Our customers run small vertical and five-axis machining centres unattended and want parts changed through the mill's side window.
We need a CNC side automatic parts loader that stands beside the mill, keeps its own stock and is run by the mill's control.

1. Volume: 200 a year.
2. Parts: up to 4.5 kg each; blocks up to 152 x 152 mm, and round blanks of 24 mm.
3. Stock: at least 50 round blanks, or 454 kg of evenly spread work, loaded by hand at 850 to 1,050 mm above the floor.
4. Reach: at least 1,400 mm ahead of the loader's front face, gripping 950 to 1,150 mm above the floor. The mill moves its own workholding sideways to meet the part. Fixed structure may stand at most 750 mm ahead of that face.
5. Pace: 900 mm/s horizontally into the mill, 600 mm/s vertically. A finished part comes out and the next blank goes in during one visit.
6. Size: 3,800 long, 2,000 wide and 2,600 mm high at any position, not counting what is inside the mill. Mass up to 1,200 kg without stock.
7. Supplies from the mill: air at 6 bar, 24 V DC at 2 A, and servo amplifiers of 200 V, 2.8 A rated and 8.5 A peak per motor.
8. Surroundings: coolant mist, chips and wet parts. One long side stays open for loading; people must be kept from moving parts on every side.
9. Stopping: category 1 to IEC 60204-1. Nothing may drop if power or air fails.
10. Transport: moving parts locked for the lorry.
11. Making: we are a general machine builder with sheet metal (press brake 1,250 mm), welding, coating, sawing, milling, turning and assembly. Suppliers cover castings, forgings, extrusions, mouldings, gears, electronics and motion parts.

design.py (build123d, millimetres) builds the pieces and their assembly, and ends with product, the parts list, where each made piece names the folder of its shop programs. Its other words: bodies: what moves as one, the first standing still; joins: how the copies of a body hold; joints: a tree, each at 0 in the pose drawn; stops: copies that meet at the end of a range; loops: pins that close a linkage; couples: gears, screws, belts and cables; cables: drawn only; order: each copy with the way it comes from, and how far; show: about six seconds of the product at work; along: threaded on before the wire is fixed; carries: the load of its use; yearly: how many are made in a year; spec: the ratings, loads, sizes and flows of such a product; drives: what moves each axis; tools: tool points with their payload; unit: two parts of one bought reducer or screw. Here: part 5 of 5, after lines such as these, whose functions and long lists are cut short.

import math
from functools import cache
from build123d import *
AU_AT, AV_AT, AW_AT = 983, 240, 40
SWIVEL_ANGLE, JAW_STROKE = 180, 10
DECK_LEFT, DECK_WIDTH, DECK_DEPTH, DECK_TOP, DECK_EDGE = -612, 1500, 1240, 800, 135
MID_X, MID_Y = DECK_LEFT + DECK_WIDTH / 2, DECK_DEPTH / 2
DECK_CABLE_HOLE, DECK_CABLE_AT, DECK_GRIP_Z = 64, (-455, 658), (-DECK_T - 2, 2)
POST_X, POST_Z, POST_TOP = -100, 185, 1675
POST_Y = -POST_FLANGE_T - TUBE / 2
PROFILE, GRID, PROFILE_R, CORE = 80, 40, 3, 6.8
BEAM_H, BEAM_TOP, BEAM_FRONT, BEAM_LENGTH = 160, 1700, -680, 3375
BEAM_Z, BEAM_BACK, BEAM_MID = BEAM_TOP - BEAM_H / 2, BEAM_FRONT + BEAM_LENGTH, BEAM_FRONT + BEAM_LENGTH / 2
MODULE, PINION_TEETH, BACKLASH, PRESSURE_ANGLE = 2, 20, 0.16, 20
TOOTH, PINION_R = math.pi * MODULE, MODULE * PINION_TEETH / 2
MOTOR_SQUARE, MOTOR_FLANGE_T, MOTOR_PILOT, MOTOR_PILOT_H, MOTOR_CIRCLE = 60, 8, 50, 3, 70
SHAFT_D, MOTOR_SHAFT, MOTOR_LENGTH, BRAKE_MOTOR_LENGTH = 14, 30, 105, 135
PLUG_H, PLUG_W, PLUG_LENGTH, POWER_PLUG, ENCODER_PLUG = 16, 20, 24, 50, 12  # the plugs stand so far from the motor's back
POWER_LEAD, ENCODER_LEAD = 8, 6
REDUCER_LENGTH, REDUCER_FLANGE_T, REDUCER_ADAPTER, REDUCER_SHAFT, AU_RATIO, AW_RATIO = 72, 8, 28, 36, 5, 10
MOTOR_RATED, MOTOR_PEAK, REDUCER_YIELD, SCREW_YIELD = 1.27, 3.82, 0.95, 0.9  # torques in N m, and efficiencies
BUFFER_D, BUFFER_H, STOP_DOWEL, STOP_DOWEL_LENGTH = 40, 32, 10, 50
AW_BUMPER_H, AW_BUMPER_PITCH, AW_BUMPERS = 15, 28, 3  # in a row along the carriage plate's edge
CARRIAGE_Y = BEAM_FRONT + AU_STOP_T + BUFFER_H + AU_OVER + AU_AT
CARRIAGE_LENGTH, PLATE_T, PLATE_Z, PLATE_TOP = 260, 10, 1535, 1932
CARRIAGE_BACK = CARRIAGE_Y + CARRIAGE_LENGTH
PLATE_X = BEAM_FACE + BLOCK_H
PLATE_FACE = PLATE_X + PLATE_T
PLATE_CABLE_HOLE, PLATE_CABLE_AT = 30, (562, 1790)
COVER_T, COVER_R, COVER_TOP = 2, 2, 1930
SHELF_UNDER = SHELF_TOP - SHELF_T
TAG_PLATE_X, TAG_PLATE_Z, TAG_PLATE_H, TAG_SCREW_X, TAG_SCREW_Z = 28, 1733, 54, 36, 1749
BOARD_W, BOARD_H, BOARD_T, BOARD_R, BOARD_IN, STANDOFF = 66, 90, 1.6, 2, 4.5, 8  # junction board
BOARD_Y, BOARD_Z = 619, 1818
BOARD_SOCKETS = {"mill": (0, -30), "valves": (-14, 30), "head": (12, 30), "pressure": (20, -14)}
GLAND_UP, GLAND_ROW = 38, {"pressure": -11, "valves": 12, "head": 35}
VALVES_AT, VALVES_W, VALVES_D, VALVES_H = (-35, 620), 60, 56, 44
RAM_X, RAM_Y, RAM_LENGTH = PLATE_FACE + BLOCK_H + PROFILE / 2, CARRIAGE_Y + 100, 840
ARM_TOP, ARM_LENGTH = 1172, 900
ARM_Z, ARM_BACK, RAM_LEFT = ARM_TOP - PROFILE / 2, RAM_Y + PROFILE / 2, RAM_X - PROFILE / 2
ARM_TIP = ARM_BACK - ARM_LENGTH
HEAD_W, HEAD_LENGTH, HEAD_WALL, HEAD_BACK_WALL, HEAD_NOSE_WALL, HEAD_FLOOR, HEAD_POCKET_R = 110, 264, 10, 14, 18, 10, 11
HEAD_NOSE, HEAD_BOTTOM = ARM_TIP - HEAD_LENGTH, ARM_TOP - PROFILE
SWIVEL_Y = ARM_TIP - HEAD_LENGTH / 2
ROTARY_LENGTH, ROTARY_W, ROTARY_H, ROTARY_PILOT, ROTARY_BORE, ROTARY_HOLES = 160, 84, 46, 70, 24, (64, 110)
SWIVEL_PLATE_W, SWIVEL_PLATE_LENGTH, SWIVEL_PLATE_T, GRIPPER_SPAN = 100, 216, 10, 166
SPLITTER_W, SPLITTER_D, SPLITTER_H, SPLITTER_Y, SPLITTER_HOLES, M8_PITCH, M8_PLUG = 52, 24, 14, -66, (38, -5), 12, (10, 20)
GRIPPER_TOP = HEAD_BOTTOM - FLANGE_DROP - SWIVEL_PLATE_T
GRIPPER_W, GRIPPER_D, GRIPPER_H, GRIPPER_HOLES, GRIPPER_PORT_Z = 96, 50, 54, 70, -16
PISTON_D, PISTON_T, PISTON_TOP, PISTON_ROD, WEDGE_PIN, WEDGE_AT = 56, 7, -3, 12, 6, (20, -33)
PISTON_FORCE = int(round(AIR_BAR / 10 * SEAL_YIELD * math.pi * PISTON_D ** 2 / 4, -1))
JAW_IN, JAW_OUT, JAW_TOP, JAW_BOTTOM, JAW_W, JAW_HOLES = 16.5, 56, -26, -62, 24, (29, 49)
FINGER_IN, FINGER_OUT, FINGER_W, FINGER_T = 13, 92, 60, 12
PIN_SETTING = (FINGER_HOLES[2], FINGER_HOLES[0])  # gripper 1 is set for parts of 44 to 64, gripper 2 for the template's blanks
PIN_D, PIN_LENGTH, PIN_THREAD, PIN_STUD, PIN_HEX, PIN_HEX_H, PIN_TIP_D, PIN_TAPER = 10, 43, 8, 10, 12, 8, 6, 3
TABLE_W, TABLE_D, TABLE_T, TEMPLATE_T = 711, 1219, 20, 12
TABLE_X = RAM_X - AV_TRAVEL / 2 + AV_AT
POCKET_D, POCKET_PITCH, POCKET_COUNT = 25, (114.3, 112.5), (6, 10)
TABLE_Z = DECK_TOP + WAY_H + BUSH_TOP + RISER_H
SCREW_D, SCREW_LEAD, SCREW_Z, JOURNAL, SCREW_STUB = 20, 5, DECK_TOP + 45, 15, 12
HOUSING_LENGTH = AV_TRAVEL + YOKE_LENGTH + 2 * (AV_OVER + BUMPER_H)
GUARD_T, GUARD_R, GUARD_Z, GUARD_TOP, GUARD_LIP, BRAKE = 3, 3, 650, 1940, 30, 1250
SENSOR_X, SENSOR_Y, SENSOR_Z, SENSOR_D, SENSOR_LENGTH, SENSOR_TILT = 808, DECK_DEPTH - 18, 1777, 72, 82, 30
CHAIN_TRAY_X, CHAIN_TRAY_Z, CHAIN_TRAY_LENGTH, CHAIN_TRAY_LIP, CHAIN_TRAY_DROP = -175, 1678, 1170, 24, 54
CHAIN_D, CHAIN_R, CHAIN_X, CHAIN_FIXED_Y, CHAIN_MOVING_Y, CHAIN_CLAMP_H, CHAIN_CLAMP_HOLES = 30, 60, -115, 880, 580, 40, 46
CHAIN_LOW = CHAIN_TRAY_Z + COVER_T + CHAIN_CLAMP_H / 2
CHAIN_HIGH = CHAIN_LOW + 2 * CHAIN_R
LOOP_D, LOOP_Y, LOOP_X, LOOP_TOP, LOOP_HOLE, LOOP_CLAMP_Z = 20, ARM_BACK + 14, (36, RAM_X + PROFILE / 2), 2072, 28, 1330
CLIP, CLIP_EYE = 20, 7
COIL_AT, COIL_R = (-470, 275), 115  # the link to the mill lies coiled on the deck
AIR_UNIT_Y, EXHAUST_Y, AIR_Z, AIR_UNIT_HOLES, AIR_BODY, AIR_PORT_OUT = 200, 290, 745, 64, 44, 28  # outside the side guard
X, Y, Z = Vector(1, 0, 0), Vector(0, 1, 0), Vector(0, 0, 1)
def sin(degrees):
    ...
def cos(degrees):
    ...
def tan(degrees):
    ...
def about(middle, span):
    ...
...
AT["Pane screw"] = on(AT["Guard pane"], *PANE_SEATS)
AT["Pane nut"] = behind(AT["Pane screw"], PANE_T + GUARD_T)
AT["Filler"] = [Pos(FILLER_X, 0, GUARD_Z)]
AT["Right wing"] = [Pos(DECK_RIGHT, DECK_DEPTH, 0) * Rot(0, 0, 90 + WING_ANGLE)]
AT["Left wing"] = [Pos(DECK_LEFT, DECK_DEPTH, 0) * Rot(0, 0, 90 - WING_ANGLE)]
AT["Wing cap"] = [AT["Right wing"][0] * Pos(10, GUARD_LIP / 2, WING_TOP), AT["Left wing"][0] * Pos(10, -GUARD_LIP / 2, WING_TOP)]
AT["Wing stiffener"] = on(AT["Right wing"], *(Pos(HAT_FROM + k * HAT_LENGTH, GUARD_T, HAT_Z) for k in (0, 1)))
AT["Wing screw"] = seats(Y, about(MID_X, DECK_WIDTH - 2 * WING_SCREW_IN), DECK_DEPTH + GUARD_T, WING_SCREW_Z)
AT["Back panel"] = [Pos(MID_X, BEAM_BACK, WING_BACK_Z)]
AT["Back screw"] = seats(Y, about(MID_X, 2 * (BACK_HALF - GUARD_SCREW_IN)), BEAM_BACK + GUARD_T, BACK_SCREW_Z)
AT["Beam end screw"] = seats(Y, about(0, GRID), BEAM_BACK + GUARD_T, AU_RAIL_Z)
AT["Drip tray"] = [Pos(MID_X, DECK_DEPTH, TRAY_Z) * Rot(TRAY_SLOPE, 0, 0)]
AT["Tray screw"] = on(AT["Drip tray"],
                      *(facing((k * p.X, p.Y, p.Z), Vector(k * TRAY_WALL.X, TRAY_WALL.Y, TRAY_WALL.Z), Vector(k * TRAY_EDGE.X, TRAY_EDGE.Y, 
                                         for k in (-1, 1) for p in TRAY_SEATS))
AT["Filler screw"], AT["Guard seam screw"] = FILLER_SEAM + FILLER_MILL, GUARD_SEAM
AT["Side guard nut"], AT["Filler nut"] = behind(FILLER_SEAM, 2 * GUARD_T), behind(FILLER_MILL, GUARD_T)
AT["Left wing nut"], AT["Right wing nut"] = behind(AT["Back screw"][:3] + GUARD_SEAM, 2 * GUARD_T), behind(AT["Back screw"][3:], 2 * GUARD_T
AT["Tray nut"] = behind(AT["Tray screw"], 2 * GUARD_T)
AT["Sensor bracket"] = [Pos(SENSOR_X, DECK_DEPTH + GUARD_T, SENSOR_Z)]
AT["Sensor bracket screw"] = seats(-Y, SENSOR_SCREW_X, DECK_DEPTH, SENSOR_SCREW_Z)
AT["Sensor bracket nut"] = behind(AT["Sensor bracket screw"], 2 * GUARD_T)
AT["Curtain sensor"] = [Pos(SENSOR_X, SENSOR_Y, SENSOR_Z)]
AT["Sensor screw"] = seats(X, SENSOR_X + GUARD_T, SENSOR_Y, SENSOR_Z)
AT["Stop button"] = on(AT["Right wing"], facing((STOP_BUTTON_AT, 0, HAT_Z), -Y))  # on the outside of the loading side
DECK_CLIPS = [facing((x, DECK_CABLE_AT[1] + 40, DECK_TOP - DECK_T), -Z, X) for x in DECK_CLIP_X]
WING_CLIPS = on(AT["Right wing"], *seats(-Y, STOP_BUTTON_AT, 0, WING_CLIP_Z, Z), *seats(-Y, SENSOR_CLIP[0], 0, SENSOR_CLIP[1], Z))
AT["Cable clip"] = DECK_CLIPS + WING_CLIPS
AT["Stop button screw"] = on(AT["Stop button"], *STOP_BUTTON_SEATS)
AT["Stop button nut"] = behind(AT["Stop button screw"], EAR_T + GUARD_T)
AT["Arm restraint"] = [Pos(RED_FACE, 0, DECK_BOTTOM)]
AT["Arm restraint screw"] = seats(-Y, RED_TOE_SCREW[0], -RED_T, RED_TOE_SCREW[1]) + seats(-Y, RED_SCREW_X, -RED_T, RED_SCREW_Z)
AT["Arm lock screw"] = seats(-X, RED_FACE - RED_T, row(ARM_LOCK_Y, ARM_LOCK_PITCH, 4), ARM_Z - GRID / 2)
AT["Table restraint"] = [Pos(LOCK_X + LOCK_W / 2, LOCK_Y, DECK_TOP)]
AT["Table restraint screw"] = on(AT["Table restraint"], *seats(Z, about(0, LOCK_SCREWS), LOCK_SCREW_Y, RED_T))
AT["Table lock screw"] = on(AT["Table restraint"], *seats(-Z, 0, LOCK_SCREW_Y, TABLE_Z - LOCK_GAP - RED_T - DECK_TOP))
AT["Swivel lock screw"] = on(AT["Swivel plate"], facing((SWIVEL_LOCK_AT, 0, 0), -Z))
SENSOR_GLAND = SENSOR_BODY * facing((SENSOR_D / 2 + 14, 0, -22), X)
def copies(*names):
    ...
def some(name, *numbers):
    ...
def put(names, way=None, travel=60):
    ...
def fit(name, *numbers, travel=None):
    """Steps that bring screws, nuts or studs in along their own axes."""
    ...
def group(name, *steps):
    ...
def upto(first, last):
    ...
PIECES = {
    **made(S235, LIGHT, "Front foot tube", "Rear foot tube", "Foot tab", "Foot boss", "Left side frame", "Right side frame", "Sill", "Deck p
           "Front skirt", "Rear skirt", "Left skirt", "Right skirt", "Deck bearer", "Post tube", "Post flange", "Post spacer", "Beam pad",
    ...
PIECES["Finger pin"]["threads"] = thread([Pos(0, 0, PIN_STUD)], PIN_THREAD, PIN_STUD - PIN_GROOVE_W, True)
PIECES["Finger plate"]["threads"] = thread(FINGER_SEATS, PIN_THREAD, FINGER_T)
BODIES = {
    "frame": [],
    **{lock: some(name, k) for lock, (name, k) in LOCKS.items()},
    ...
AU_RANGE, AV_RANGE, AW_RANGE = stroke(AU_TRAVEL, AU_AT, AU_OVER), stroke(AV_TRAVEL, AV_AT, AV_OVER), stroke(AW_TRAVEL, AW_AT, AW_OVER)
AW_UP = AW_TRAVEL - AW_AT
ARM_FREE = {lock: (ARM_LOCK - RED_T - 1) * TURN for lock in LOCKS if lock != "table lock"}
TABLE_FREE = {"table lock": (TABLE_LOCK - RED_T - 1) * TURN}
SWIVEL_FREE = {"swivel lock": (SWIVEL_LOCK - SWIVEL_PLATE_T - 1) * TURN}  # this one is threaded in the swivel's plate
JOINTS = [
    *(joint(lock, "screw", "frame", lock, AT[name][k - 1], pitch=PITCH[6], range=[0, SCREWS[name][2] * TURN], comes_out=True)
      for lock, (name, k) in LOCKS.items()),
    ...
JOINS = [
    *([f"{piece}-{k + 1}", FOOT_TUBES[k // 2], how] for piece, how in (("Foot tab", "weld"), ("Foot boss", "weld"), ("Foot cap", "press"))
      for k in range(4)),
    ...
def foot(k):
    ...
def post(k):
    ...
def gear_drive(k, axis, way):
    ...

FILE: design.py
def gripper(k):
    jaws = (2 * k - 1, 2 * k)
    return group(f"gripper {k}", put(some("Gripper body", k) + some("Gripper piston", k) + some("Gripper jaw", *jaws)), *fit("Air elbow", *jaws),
                 *(group(f"finger {n}", put(f"Finger plate-{n}"), *fit("Finger dowel", 2 * n - 1, 2 * n)) for n in jaws),
                 *(put(f"@finger {n}", -Z) for n in jaws), *fit("Finger plate screw", *upto(4 * k - 3, 4 * k)),
                 put(some("Finger pin", *upto(4 * k - 3, 4 * k)), -Z, 20))


def in_two_goes(name, is_first):
    """The screws that hold a rail or rack until what runs on it is there, and those that then fix it in line."""
    return [fit(name, *(k for k, seat in enumerate(AT[name], 1) if is_first(seat.position) == first)) for first in (True, False)]


def by_carriage(point):
    return CARRIAGE_Y - GRID < point.Y < CARRIAGE_BACK + GRID


# The beam's lower rail lies on its rib, and the carriage lines up the upper one; the table lines up its ways from the actuator's rail.
# Each rack is pushed against its pinion over a foil of 0.05, screw by screw as the axis is run along.
# The actuator's end plate is screwed fast with the ball nut run up to it
AU_RAIL_STEPS = in_two_goes("AU rail screw", lambda point: point.Z < BEAM_Z or by_carriage(point))
AU_RACK_STEPS = in_two_goes("AU rack screw", by_carriage)
AW_RACK_STEPS = in_two_goes("AW rack screw", lambda point: point.Z < PLATE_Z)
WAY_STEPS = in_two_goes("Way screw", lambda point: abs(point.X - TABLE_X) < TABLE_W / 2)
ORDER = [
    # Base
    group("right frame", put("Right side frame-1"), put("Sill-2", -Z), *fit("Right frame nut")),
    group("left frame", put("Left side frame-1"), put("Sill-1", -Z), *fit("Left frame nut"), *fit("Earth lug"), *fit("Earth screw"),
          *fit("Earth nut")),
    foot(1), foot(2), post(1), post(2),
    group("deck", put("Deck plate-1"), put(copies("Deck bearer"), -Z), put(copies("Front skirt", "Rear skirt"), -Z),
          put(copies("Left skirt", "Right skirt"), -Z, 140), put(copies("Long rim"), Z), put("Short rim-1", Z), put("Drain pipe-1", -Z)),
    put(copies("Anchor pad")), put(["@foot 1"], Z), put(["@foot 2"], Z), put("@left frame", Z, 120), put("@right frame", Z, 120), *fit("Tab bolt"),
    *fit("Foot bolt"),
    put("@deck", Z, 150), put(some("Frame shim", 1, 2), -Z, 130), *fit("Deck bolt"), *fit("Cable clip", 1, 2, 3),
    # Table
    put("Screw housing-1", Z), *fit("Housing screw"), put("AV rail-1", Z, 90), *fit("AV rail screw"),
    group("screw", put(copies("Ball screw", "Ball nut")), put("Yoke foot-1", -X, 420), put("AV block-1", -Z), *fit("AV block screw"),
          put("Bearing cap-1", -X), *fit("AV bumper", 1),
          put(["Thrust bearing inner-1", "Thrust bearing outer-1"], -X), put(["Thrust bearing inner-2", "Thrust bearing outer-2"], -X),
          put("Bearing nut-1", -X, 40), put("Bearing shim-1", -X),
          put(copies("End bearing inner", "End bearing outer"), X, 20), put("Drive block-1", -X), *fit("Bearing cap screw"), put("Coupling-1", -X),
          put(copies("AV servo", "AV rotor"), -X), *fit("Servo screw", *upto(9, 12)), *fit("Coupling screw", travel=50)),
    put("@screw", -X, HOUSING_LENGTH + 20), put("Nut yoke-1", Z), *fit("Nut screw"), *fit("Drive block screw"),
    group("end plate", put("End plate-1"), *fit("AV bumper", 2)), put("@end plate", X), *fit("End plate screw"),
    put("Drip strip-1", Z), *fit("Strip screw"), *(group(f"box foot {k}", put(f"Box foot-{k}"), *fit("Box nut", k, k + 2)) for k in (1, 2)),
    put(["@box foot 2"], -X, 120), put(["@box foot 1"], Z), *fit("Box foot screw"), put("Deck grommet-1", -Z, 20),
    put("Motor box-1", Z, 90), *fit("Box screw"),
    put(copies("Table way"), Z), *WAY_STEPS[0], put("Table restraint-1", Z), *fit("Table restraint screw"),
    group("table", put("Table plate-1"), put(copies("Table riser"), -Z), put(copies("Table bush"), -Z), *fit("Bush screw")),
    put("@table", X, 1200), *fit("Yoke screw"), *WAY_STEPS[1], put("Table template-1", Z), *fit("Template screw"), *fit("Table lock screw"),
    # Posts and beam
    put("@post 1", -Y), put("@post 2", Y), put(some("Frame shim", 3, 4), -X, 180), *fit("Post bolt"), put("Edge trim-1", Z, 15),
    group("beam", put("Beam-1"), put(copies("Long nut bar") + some("Short nut bar", *upto(1, 5)) + copies("Beam slot nut"), -Y, BEAM_LENGTH),
          put(copies("AU rail", "AU rack"), X), *AU_RAIL_STEPS[0], *AU_RACK_STEPS[0]),
    put("@beam", X), *fit("Beam screw"),
    group("front tray", put("Chain tray-1"), *fit("Tray chain nut"), put("Tray chain end-1", Z), *fit("Tray chain screw")),
    put("@front tray", -X), put("Chain tray-2", -X), *fit("Chain tray screw"),
    put(some("AU block", 3, 4), -Y, 1400), put(some("AU block", 1, 2), -Y, 1200), put(copies("AU stop"), X), *fit("AU stop screw"),
    *fit("AU stop dowel", travel=55), *fit("AU bumper"),
    # Ram and carriage; each pinion slides into its rack along the teeth
    group("ram", put("Ram-1"), put(some("Short nut bar", 6) + copies("Ram nut bar", "Ram slot nut"), Z, RAM_LENGTH),
          put(copies("AW rail", "AW rack"), -X), *fit("AW rail screw"), *AW_RACK_STEPS[0], put(copies("AW block"), Z, 450),
          put(copies("AW stop"), -X), *fit("AW stop screw"), *fit("AW stop dowel", travel=35), *fit("AW bumper"),
          put("Loop clamp-1", Y), *fit("Loop clamp screw")),
    group("carriage", put("Carriage plate-1"), *fit("Plate grommet"), put(copies("Cover bar"), X), *fit("Cover bar screw"), *gear_drive(1, "AU", X),
          *gear_drive(2, "AW", -X), put("@ram", X, 220), *fit("AW block screw"), *AW_RACK_STEPS[1], *fit("AU striker"), *fit("Striker screw"),
          put("Junction box-1", -X), *fit("Board standoff", travel=60), put("Junction board-1", -X), *fit("Board screw"),
          *fit("Lead gland"), *fit("Signal gland"), put("Junction lid-1", -X), *fit("Lid screw"),
          put("Shelf-1", -X), *fit("Shelf screw"), put("Loop grommet-1", Z, 15), put("Valve block-1", -Z), *fit("Valve screw"),
          put("Chain hanger-1", -Z), *fit("Hanger screw"),
          put("Carriage chain end-1", -Z), *fit("Carriage chain screw"), put("Switch plate-1", -Y), *fit("Switch screw", 2),
          put("Pressure switch-1", -Z), *fit("Switch screw", 1)),
    put("@carriage", X, 260), *fit("AU block screw"), *AU_RAIL_STEPS[1], *AU_RACK_STEPS[1],
    # Arm and head; the tie screws are tightened to 10 N m, before the elbow plates
    group("arm", put("Arm-1"), put(copies("Arm slot nut"), Y, ARM_LENGTH)),
    put("@arm", X, 100), *fit("Tie screw", travel=105), put("Elbow plate-1", -X, 20), put("Elbow plate-2", X), *fit("Elbow screw"),
    group("head", put("Head housing-1"), *fit("Head dowel"), *fit("Head diamond pin")), put("@head", -Y), *fit("Head screw"),
    put(copies("Swivel case", "Swivel flange"), Z, 100), *fit("Swivel screw"), put("Cable grip-1", -Z, 20),
    put("Sensor splitter-1", Z), *fit("Splitter screw"), *fit("Sensor plug"),
    gripper(1), gripper(2),
    group("hand", put("Swivel plate-1"), put("Swivel dowel-1", Z, 20), put(copies("Gripper dowel", "Gripper diamond pin"), -Z, 20),
          put("@gripper 1", -Z), put("@gripper 2", -Z), *fit("Gripper screw")),
    put("@hand", -Z), *fit("Swivel plate screw"), put("Head cover-1", Z, 90), *fit("Tongue screw"), *fit("Head cover screw"),
    {"put": ["Motor cover-1"], "path": [[-15, 0, 0], [0, 0, 170]]}, *fit("Motor cover screw"), put("Ram cover-1", X, 230), *fit("Ram cover screw"),
    # Guards and restraint
    group("right wing", put("Right wing-1"), put("Wing cap-1", Z), *fit("Stop button nut"),
          *(put(stiffener, Plane(AT["Right wing"][0]).y_dir) for stiffener in copies("Wing stiffener")), *fit("Right wing nut")),
    group("left wing", put("Left wing-1"), put("Wing cap-2", Z), *fit("Left wing nut")),
    group("sensor bracket", put("Sensor bracket-1"), *fit("Sensor bracket nut")),
    group("rear guard", put("Drip tray-1"), *fit("Tray nut"), put("@right wing", X, 100), put("@left wing", -X, 100), *fit("Tray screw"),
          put("Back panel-1", Y), *fit("Back screw"), put("@sensor bracket", -X), *fit("Sensor bracket screw"), put("Curtain sensor-1", -X),
          *fit("Sensor screw"), *fit("Stop button"), *fit("Stop button screw"), *fit("Cable clip", 4, 5, 6)),
    put("@rear guard", Y, 1400), *fit("Wing screw"), *fit("Beam end screw"),
    group("side guard", put("Side guard-1"), *fit("Side guard nut"), *fit("Pane nut"), put(copies("Guard pane"), X), *fit("Pane screw")), group("filler", put("Filler-1"), *fit("Filler nut")),
    put("@side guard", -X), *fit("Side guard screw"), *fit("Guard seam screw"), put("@filler", -Y), *fit("Filler screw"),
    *fit("Air unit"), *fit("Exhaust valve"), *fit("Air unit screw"),
    {"put": ["Arm restraint-1"], "path": [[0, -20, 0], [0, 0, -250], [0, -700, 0]]}, *fit("Arm restraint screw"), *fit("Arm lock screw"),
    *fit("Swivel lock screw"),
    put(["Mill plug-1", "Air coupler-1"], Z),
]


def hung(body, *points, start=None, end=None):
    """A free run; each point takes its direction from its neighbours."""
    points = [Vector(p) for p in points]
    ways = [(b - a).normalized() for a, b in zip(points, points[1:])]
    ways = [start or ways[0], *((a + b).normalized() for a, b in zip(ways, ways[1:])), end or ways[-1]]
    return [(body, p, w) for p, w in zip(points, ways)]


def laid(body, r, *corners):
    """Straight runs, with bends of radius r."""
    corners = [Vector(p) for p in corners]
    ways = [(b - a).normalized() for a, b in zip(corners, corners[1:])]
    run = [(body, corners[0], ways[0])]
    for corner, a, b in zip(corners[1:], ways, ways[1:]):
        back = r * tan(a.get_angle(b) / 2)
        run += [(body, corner - a * back, a), (body, corner + b * back, b)]
    return run + [(body, corners[-1], ways[-1])]


def bow(body, centre, r, out, across):
    """A half circle that starts along out and turns toward across."""
    return [(body, Vector(centre) + (out * sin(a) - across * cos(a)) * r, out * cos(a) + across * sin(a)) for a in range(0, 181, 45)]


def spot(body, point, way):
    return [(body, Vector(point), way)]


def through(body, place, *heights):
    """Points along a place's z."""
    return [(body, (place * Pos(0, 0, h)).position, Plane(place).z_dir) for h in heights]


def clipped(clip):
    return through("frame", clip * facing((0, 0, CLIP_EYE), X), 0)


def back(run):
    return [(body, p, -way) for body, p, way in reversed(run)]


def strand(run, turn, r):
    """One cable's place in a bundle: r from the middle, at that angle."""
    last = run[0][2]
    side, out = Plane((0, 0, 0), z_dir=last).x_dir, []
    for body, p, way in run:
        if last.cross(way).length > 1e-6:
            side = side.rotate(Axis((0, 0, 0), last.cross(way)), last.get_angle(way))
        last = way
        out.append((body, p + (side * cos(turn) + way.cross(side) * sin(turn)) * r, way))
    return out


def cable(d, finish, *runs):
    return {"d": d, "finish": finish,
            "through": [[body, [round(v, 1) for v in p], [round(v, 3) for v in way]] for run in runs for body, p, way in run]}


def servo_plug(axis, body, plug):
    length = MOTOR_LENGTH if axis == "AV" else BRAKE_MOTOR_LENGTH
    mouth = AT[f"{axis} servo"][0] * facing(((MOTOR_SQUARE + PLUG_H) / 2, -PLUG_LENGTH / 2, plug - length), Y)
    return through(body, mouth, 0, PLUG_LENGTH / 2)


def socket(name):
    """Into the junction box by its gland, and to its plug on the board."""
    gland = AT["Signal gland"][0] if name == "mill" else AT["Lead gland"][list(GLAND_ROW).index(name)]
    return back(through("carriage", gland, -8, 26)) + spot("carriage", (AT["Junction board"][0] * Pos(*BOARD_SOCKETS[name], BOARD_T)).position, X)


def from_splitter(k):
    return through("ram", AT["Sensor plug"][k], M8_PLUG[1])


def coil(r, low, high, turns):
    steps = 6 * turns + 2
    return [("frame", Vector(COIL_AT[0] + r * cos(a), COIL_AT[1] + r * sin(a), DECK_TOP + low + (high - low) * k / (steps - 1)),
             Vector(-sin(a), cos(a), 0))
            for k, a in ((k, 120 + 60 * k) for k in range(steps))]


BLACK, WHITE = "black plastic", "white plastic"
PLUG_GLAND = (AT["Mill plug"][0] * Pos(0, 67, 28)).position
FROM_PLUG = spot("frame", PLUG_GLAND, Y) + coil(COIL_R, 18, 60, 2) + hung("frame", (-578, 80, 866), (-576, -10, 848), (-585, -42, 770), start=-Y)
MAIN_CONDUIT = hung("frame", (-587, -42, 744), (-641, -40, 636), (-713, -20, 500), (-785, 10, 323), (-808, 35, 186), (-775, 60, 83), (-680, 72, 34),
                    (-520, 70, 24), (-390, 60, 30))
TO_POST = hung("frame", (-290, 48, 72), (-225, 16, 150), (-160, -46, 163))
DECK_CONDUIT = hung("frame", (-226, 50, 150), (-243, 100, 266), (-268, 190, 391), (-312, 310, 486), (-390, 500, 560), (-445, 630, 650),
                    (*DECK_CABLE_AT, 740), end=Z)
UP_POST = laid("frame", 45, (POST_X, POST_Y, POST_Z + 40), (POST_X, POST_Y, POST_TOP + 45), (POST_X, 30, POST_TOP + 45))
CHAIN_BEND_Y = CHAIN_MOVING_Y + 12 + (AU_RANGE[1] + BUFFER_H) / 2  # long enough for the whole travel and the buffer's stroke
CHAIN = (spot("frame", (CHAIN_X, CHAIN_FIXED_Y + 12, CHAIN_LOW), Y) + bow("frame", (CHAIN_X, CHAIN_BEND_Y, CHAIN_LOW + CHAIN_R), CHAIN_R, Y, Z)
         + spot("carriage", (CHAIN_X, CARRIAGE_BACK - 40, CHAIN_HIGH), -Y) + spot("carriage", (CHAIN_X, CHAIN_MOVING_Y + 12, CHAIN_HIGH), -Y))
LOOP_R = (LOOP_X[1] - LOOP_X[0]) / 2
RAM_LOOP = (spot("carriage", (LOOP_X[0], LOOP_Y, SHELF_UNDER - 4), Z) + spot("carriage", (LOOP_X[0], LOOP_Y, COVER_TOP + 10), Z)
            + bow("ram", (LOOP_X[0] + LOOP_R, LOOP_Y, LOOP_TOP - LOOP_R), LOOP_R, Z, X) + spot("ram", (LOOP_X[1], LOOP_Y, LOOP_CLAMP_Z - 20), -Z))

IN_ARM = laid("ram", 30, (RAM_X + 10, ARM_BACK + 45, ARM_TOP + 60), (RAM_X, ARM_BACK + 45, ARM_Z), (RAM_X, ARM_TIP - HEAD_BACK_WALL + 4, ARM_Z))
ROTARY_TOP = HEAD_BOTTOM + HEAD_FLOOR + ROTARY_H
THROUGH_SWIVEL = (spot("ram", (RAM_X, SWIVEL_Y + ROTARY_LENGTH / 2 - 6, ROTARY_TOP + 13), -Y) + spot("ram", (RAM_X, SWIVEL_Y + 20, ROTARY_TOP + 15),
    -Y)
                  + spot("ram", (RAM_X, SWIVEL_Y, ROTARY_TOP - 5), -Z) + spot("head", (RAM_X, SWIVEL_Y, GRIPPER_TOP + 4), -Z))
VALVES_FRONT = VALVES_AT[1] - VALVES_D / 2
AIR_X = DECK_LEFT - GUARD_T - AIR_PORT_OUT
AIR_PORTS = [Vector(AIR_X, y, AIR_Z) for middle in (AIR_UNIT_Y, EXHAUST_Y) for y in about(middle, AIR_BODY)]  # in and out of each
STOP_BOX = AT["Stop button"][0]


def from_mill(k):
    return strand(FROM_PLUG + MAIN_CONDUIT, 45 * k, 11)


def to_carriage(k):
    """Up the post, side by side along the tray, and through the chain."""
    x = CHAIN_X - 36 + 13 * k
    inside = spot("frame", (CHAIN_X, CHAIN_FIXED_Y - 14, CHAIN_LOW), Y) + CHAIN[:-1] + spot("carriage", (CHAIN_X, CHAIN_MOVING_Y - 12, CHAIN_HIGH),
        -Y)
    return (strand(TO_POST[-1:] + UP_POST, 60 * k, 9) + hung("frame", (x, 170, CHAIN_TRAY_Z + 7), (x, CHAIN_FIXED_Y - 170, CHAIN_TRAY_Z + 7))
            + strand(inside, 60 * k, 9))


def mill_to_carriage(k):
    return from_mill(k) + strand(TO_POST[:-1], 60 * k, 9) + to_carriage(k)


def mill_to_deck(k, turn):
    return from_mill(k) + strand(TO_POST[:1], 45 * k, 11) + strand(DECK_CONDUIT, turn, 9)


def to_au_servo(k, plug):
    end = servo_plug("AU", "carriage", plug)
    y, z, x = PLATE_CABLE_AT[0] + 5 - 10 * k, PLATE_CABLE_AT[1], end[0][1].X
    return (hung("carriage", (CHAIN_X + 36 + 8 * k, 534 - 4 * k, z + 6 + 14 * k), (PLATE_X - 20, y, z), (PLATE_FACE + 8, y, z), start=X, end=X)
            + hung("carriage", (RAM_X, y + 45, z - 15), (x, end[0][1].Y, z - 100), end=-Z) + end)


def to_head(k):
    return strand(RAM_LOOP + IN_ARM, 60 * k, 5)


def from_valve(k):
    x = VALVES_AT[0] + row(0, VALVES_W / 3, 3)[k // 2] + 8 * (k % 2) - 4
    return spot("carriage", (x, VALVES_FRONT, SHELF_UNDER - 34), -Y) + spot("carriage", (LOOP_X[0] - 26, LOOP_Y + 12 - 5 * k, SHELF_UNDER - 44), X)


def to_switches(side):
    """A slack loop over the swivel takes the twist; the lead goes on down the bore to a gripper's switches."""
    loop = [(RAM_X + side * x, SWIVEL_Y + y, ROTARY_TOP + z) for x, y, z in ((24, -12, 6), (31, 10, 6), (19, 27, 10), (6, 17, 17))]
    return (from_splitter(1 if side < 0 else 2) + hung("ram", *loop) + spot("ram", (RAM_X + side * 5, SWIVEL_Y + 4, ROTARY_TOP - 2), -Z)
            + spot("head", (RAM_X, SWIVEL_Y + side * 5, GRIPPER_TOP + 4), -Z)
            + spot("head", (RAM_X, SWIVEL_Y + side * (GRIPPER_SPAN - GRIPPER_D - 14) / 2, GRIPPER_TOP - 30), side * Y))


def to_gripper(k):
    """From the swivel's bore to an air elbow."""
    mouth = AT["Air elbow"][k] * facing((16, 0, 9), -X)
    side = Vector(mouth.position.X - RAM_X, mouth.position.Y - SWIVEL_Y)
    return (strand(THROUGH_SWIVEL, 60 * k, 5) + spot("head", (RAM_X + side.X / 2, SWIVEL_Y + side.Y / 5, GRIPPER_TOP - 20),
                                                     Vector(side.X, side.Y / 2).normalized())
            + spot("head", mouth.position, Plane(mouth).z_dir))


# Supply, all from the mill, through the plug and the air coupler:
#   200 V three-phase from three servo amplifiers, each 2.8 A rated and 8.5 A peak, behind the mill's breakers
#   5 V, 0.1 A for each encoder, from its amplifier
#   24 V DC, 2 A: brakes 2 x 0.35 A, exhaust valve 0.2 A, valve coils 6 x 0.04 A, switches 7 x 0.02 A, curtain 0.13 A; the board has its own fuse
#   protective earth: a core to each servo, and a lead to the frame's stud; the frame's bolted faces are masked and bond it
# AU, AW and AV servo: its amplifier, by a shielded power cable 4 x 0.75 mm2 (8.5 A), 8 across; its encoder by a cable of its own
# Encoders: they count their turns without power; each axis is zeroed once, on the index pulse nearest its low bumper
# AU and AW brake: their amplifier's brake output, by a further pair of 0.25 mm2 in the power cable
# Swivel and gripper valves: six 24 V outputs of the mill, fed by the safety relay, by the 15-core signal cable, the junction board and the valve lead
# Swivel and gripper switches: six inputs of the mill, by their plugs in the head's splitter, the trunk lead, the board and the signal cable
# Pressure switch: a seventh input, by its lead, the board and the signal cable
# Exhaust valve: two outputs and the feedback input of the safety relay, by its own lead
# Curtain sensor and stop button: two channels each, by the safety cable, to inputs of their own on the loader's safety relay in the mill's cabinet.
#   The curtain stops the loader alone; the button stops the mill too
# A stop (IEC 60204-1, category 1) cuts the valve coils, so that the valves centre and hold swivel and jaws where they are, and opens the exhaust
#   valve; the manual overrides then free a jaw. The servos ramp down at 1 g at most (AU: 0.1 s, 41 mm), lose their torque, and both brakes set.
#   Without power the brakes alone stop AU in 45 mm. The grippers' springs hold if the air leaks away. The table runs only with the ram up
CABLES = [
    cable(44, BLACK, MAIN_CONDUIT, TO_POST),  # conduits and chain
    cable(40, BLACK, DECK_CONDUIT),
    cable(CHAIN_D, BLACK, CHAIN),
    cable(LOOP_D, BLACK, RAM_LOOP),
    cable(POWER_LEAD, BLACK, mill_to_carriage(0), to_au_servo(0, POWER_PLUG)),  # servos and encoders
    cable(ENCODER_LEAD, BLACK, mill_to_carriage(1), to_au_servo(1, ENCODER_PLUG)),
    cable(POWER_LEAD, BLACK, mill_to_carriage(4), servo_plug("AW", "carriage", POWER_PLUG)),
    cable(ENCODER_LEAD, BLACK, mill_to_carriage(5), servo_plug("AW", "carriage", ENCODER_PLUG)),
    cable(POWER_LEAD, BLACK, mill_to_deck(6, 180), through("frame", POWER_GRIP, *DECK_GRIP_Z), servo_plug("AV", "frame", POWER_PLUG)),
    cable(ENCODER_LEAD, BLACK, mill_to_deck(7, 90), through("frame", ENCODER_GRIP, *DECK_GRIP_Z), servo_plug("AV", "frame", ENCODER_PLUG)),
    cable(8, WHITE, mill_to_carriage(2), spot("carriage", (CHAIN_X + 43, 533, 1824), X), spot("carriage", (-37, 568, 1820), Y),  # signal cable
          spot("carriage", (-32, 612, 1776), -Z), spot("carriage", (5, BOARD_Y, 1709), X), socket("mill")),
    cable(5, BLACK, hung("carriage", (VALVES_AT[0] + 24, VALVES_FRONT, SHELF_UNDER - 12), (-4, 532, 1884), (16, 520, 1844), start=-Y), socket("valves")),
    cable(4, BLACK, hung("carriage", (TAG_SCREW_X - 16, CARRIAGE_Y + 40, TAG_SCREW_Z + 24), (15, 500, 1778), (24, 535, 1803), start=Y),
          socket("pressure")),
    cable(6, BLACK, back(socket("head")), spot("carriage", (32, 535, 1876), Z), RAM_LOOP, IN_ARM,  # trunk to the head's splitter
          spot("ram", (RAM_X + 16, SWIVEL_Y + ROTARY_LENGTH / 2 - 6, ROTARY_TOP + 9), -Y), back(from_splitter(3))),
    cable(4, BLACK, from_splitter(0),  # swivel's switches
          hung("ram", (RAM_X - 36, SWIVEL_Y, ROTARY_TOP + 14), (RAM_X - 34, SWIVEL_Y + 36, ROTARY_TOP), end=-Z)),
    *(cable(3, BLACK, to_switches(side)) for side in (-1, 1)),  # grippers' switches
    cable(5, BLACK, strand(FROM_PLUG + MAIN_CONDUIT + TO_POST[:1], 0, 4), strand(DECK_CONDUIT, 45, 13),  # exhaust valve
          hung("frame", (-485, 640, 772), (-535, 585, 735), (-580, 510, 640), (-640, 440, 625), (AIR_X, 385, 720),
               (AIR_X, AIR_PORTS[3].Y - 1, AIR_Z + 50), end=-Y)),
    cable(6, BLACK, mill_to_deck(3, 270), spot("frame", (-410, 690, 778), X), *map(clipped, DECK_CLIPS),  # safety cable
          hung("frame", (620, 760, 690), (650, 900, 645), (670, 1230, 640), (806, 1484, 690), (822, 1533, 790), end=Z), clipped(WING_CLIPS[1]),
          clipped(WING_CLIPS[0]), through("frame", STOP_BOX * facing((0, -34, 25), Y), 0)),
    cable(5, BLACK, through("frame", AT["Curtain sensor"][0] * SENSOR_GLAND, 0),  # curtain sensor
          hung("frame", (838, SENSOR_Y, 1714), (872, SENSOR_Y, 1775), (886, SENSOR_Y + 2, 1860), (894, SENSOR_Y + 18, 1895),
               (894, SENSOR_Y + 32, 1860)), back(clipped(WING_CLIPS[2])),
          hung("frame", *((STOP_BOX * Pos(*p)).position for p in ((-260, 130, 8), (-50, 110, 20), (0, 34, 25))), end=-Z)),
    cable(4, BLACK, FROM_PLUG, hung("frame", (-635, -40, 718), (-713, -40, 582), (-789, -40, 472), (-834, -40, 358), (-818, -10, 270),
                                    (-770, 90, 110), (-560, 130, 12), (-260, 130, 30)),  # earth
          through("frame", AT["Earth lug"][0] * facing((13, 0, 3), -X), -20, 0)),
    cable(10, WHITE, through("frame", AT["Air coupler"][0] * facing((0, 25, 9), Y), 0), coil(COIL_R + 20, 6, 30, 1),  # air from the mill
          hung("frame", (-597, 80, 858), (-594, -50, 852), (-627, -76, 684), (-686, -52, 504), (-773, 20, 257), (-771, 125, 68), (-694, 135, 20),
               (-551, 153, 6), (-391, 180, 6), (-300, 300, 40), (-307, 275, 260), (-417, 300, 373), (-533, 300, 453), (-610, 240, 545),
               (AIR_X, 130, 630), (AIR_X, 115, 705), AIR_PORTS[0], start=-Y, end=Y)),
    cable(8, WHITE, hung("frame", *AIR_PORTS[1:3])),
    cable(8, WHITE, hung("frame", AIR_PORTS[3], (AIR_X, 365, 705), (-635, 420, 620), (-555, 490, 630), start=Y),
          bow("frame", (DECK_CABLE_AT[0], DECK_CABLE_AT[1] - 32, 745), 32, Z, Y), back(DECK_CONDUIT),  # air to the valves
          spot("frame", (-204, -4, 148), Vector(1, -3, 3).normalized()), to_carriage(3),
          spot("carriage", (-87, 522, 1860), Vector(1, 0, 2).normalized()),
          spot("carriage", (VALVES_AT[0] - 24, 570, SHELF_UNDER - 12), Y), spot("carriage", (VALVES_AT[0] - 24, VALVES_FRONT, SHELF_UNDER - 12), Y)),
    cable(4, WHITE, hung("carriage", (VALVES_AT[0], VALVES_FRONT, SHELF_UNDER - 12), (-20, 520, 1880), (0, 495, 1800),
                         (8, CARRIAGE_Y + 40, TAG_SCREW_Z + 24), start=-Y, end=-Y)),
    *(cable(4, WHITE, from_valve(k), to_head(k), to_gripper(k)) for k in range(4)),

    *(cable(4, WHITE, from_valve(k), to_head(k), spot("ram", (RAM_X + x, SWIVEL_Y + ROTARY_LENGTH / 2 + 6, HEAD_BOTTOM + HEAD_FLOOR + 12), -Y))
      for k, x in zip((4, 5), about(0, 44))),
]

PICK_AU = row(MID_Y, POCKET_PITCH[1], POCKET_COUNT[1])[2] - AT["Gripper body"][1].position.Y
PICK_AV = RAM_X - row(TABLE_X, POCKET_PITCH[0], POCKET_COUNT[0])[3]
PICK_AW = TABLE_Z + TABLE_T + TEMPLATE_T + 4 - (GRIPPER_TOP + JAW_BOTTOM - FINGER_T - PIN_LENGTH)  # the pins' tips 4 over the template
PICK_GRIP = round(PIN_SETTING[1][0] - math.sqrt((POCKET_D + PIN_D) ** 2 - PIN_SETTING[1][1] ** 2) / 2, 1)
MILL_AU, MILL_AW = 30 - AU_AT, AW_UP / 2
DEGREES_A_MM = 360 / (PINION_TEETH * TOOTH)


def rack_force(torque, ratio):
    return round(torque * ratio * REDUCER_YIELD * 1000 / PINION_R)


def screw_force(torque):
    return round(torque * 2 * math.pi * SCREW_YIELD * 1000 / SCREW_LEAD)


product = {
    "name": "Side-loading automatic parts loader for a machining centre",
    "yearly": 200,
    "pieces": PIECES,
    "bodies": BODIES,
    "joins": JOINS,
    "joints": JOINTS,
    "stops": [
        *({"joint": "AU", "at": at, "between": [f"AU striker-{k}", f"AU bumper-{k}"]} for k, at in zip((1, 2), AU_RANGE)),
        *({"joint": "AW", "at": at, "between": ["Carriage plate-1", f"AW bumper-{k}"]} for k, at in zip((AW_BUMPERS + 1, 1), AW_RANGE)),
        *({"joint": "AV", "at": at, "between": ["Nut yoke-1", f"AV bumper-{k}"]} for k, at in zip((1, 2), AV_RANGE)),
        *({"joint": f"gripper {k}", "at": at, "between": [f"Gripper piston-{k}", f"Gripper body-{k}"]} for k in (1, 2) for at in (0, JAW_STROKE)),
    ],
    "loops": [{"between": [f"jaw {k}", f"piston {(k + 1) // 2}"], "at": list((AT["Gripper jaw"][k - 1] * Pos(WEDGE_AT[0], 0, WEDGE_AT[1])).position),
               "axis": [0, 1, 0], "type": "slot", "along": [(-1) ** (k + 1) * cos(45), 0, -sin(45)]} for k in upto(1, 4)],
    "couples": [
        *({"follows": f"{axis} pinion", "drive": axis, "ratio": DEGREES_A_MM, "between": [f"{axis} pinion-1", f"{axis} rack-1"]}
          for axis in ("AU", "AW")),
        *({"follows": f"{axis} rotor", "drive": f"{axis} pinion", "ratio": ratio, "between": [f"{axis} reducer input-1", f"{axis} reducer output-1"],
           "unit": True}
          for axis, ratio in (("AU", AU_RATIO), ("AW", AW_RATIO))),
        {"follows": "AV screw", "drive": "AV", "ratio": -360 / SCREW_LEAD, "between": ["Ball screw-1", "Ball nut-1"], "unit": True},
    ],
    "drives": [
        {"joint": "AU", "by": copies("AU servo", "AU rotor"), "rated": rack_force(MOTOR_RATED, AU_RATIO), "peak": rack_force(MOTOR_PEAK, AU_RATIO),
         "speed": 900, "brake": True},
        {"joint": "AW", "by": copies("AW servo", "AW rotor"), "rated": rack_force(MOTOR_RATED, AW_RATIO), "peak": rack_force(MOTOR_PEAK, AW_RATIO),
         "speed": 600, "brake": True},
        {"joint": "AV", "by": copies("AV servo", "AV rotor"), "rated": screw_force(MOTOR_RATED), "peak": screw_force(MOTOR_PEAK), "speed": 50},
        {"joint": "swivel", "by": copies("Swivel case", "Swivel flange"), "rated": 10, "peak": 10, "speed": 180},
        *({"joint": f"gripper {k}", "by": [f"Gripper body-{k}", f"Gripper piston-{k}"], "rated": PISTON_FORCE, "peak": PISTON_FORCE, "speed": 50}
          for k in (1, 2)),
    ],
    # Each gripper takes the rated 4.5 kg; the table takes 454 kg
    "tools": [{"on": f"Gripper body-{k + 1}", "at": list((place * Pos(0, 0, JAW_BOTTOM - FINGER_T - PIN_LENGTH + 10)).position), "payload_kg": 4.5}
              for k, place in enumerate(AT["Gripper body"])],
    "carries": [{"on": ["Table template-1"], "newtons": 4450}],
    "cables": CABLES,
    "order": ORDER,
    "show": [
        {"move": {**ARM_FREE, **TABLE_FREE, **SWIVEL_FREE}, "seconds": 0.3},
        {"move": {"AW": AW_UP}, "seconds": 0.5},
        {"move": {"AU": PICK_AU, "AV": PICK_AV}, "seconds": 1.2},
        {"move": {"AW": PICK_AW}, "seconds": 0.5},
        {"move": {"gripper 2": PICK_GRIP}, "seconds": 0.2},
        {"move": {"AW": AW_UP}, "seconds": 0.5},
        {"move": {"AU": MILL_AU, "AV": PICK_AV + POCKET_PITCH[0]}, "seconds": 2.3},
        {"move": {"AW": MILL_AW}, "seconds": 0.3},
        {"move": {"gripper 1": JAW_STROKE / 2}, "seconds": 0.2},
        {"move": {"AW": AW_UP}, "seconds": 0.3},
        {"move": {"swivel": SWIVEL_ANGLE}, "seconds": 1},
        {"move": {"AW": MILL_AW}, "seconds": 0.3},
        {"move": {"gripper 2": 0}, "seconds": 0.2},
    ],
    "spec": {"grams": 1020000, "volts": 200, "watts": 1250,
             "work": [{"drive": f"gripper {k}", "by": "fluid", "out": f"jaw {2 * k}", "travel": JAW_STROKE, "newtons": 440, "rated": PISTON_FORCE}
                      for k in (1, 2)]},
}
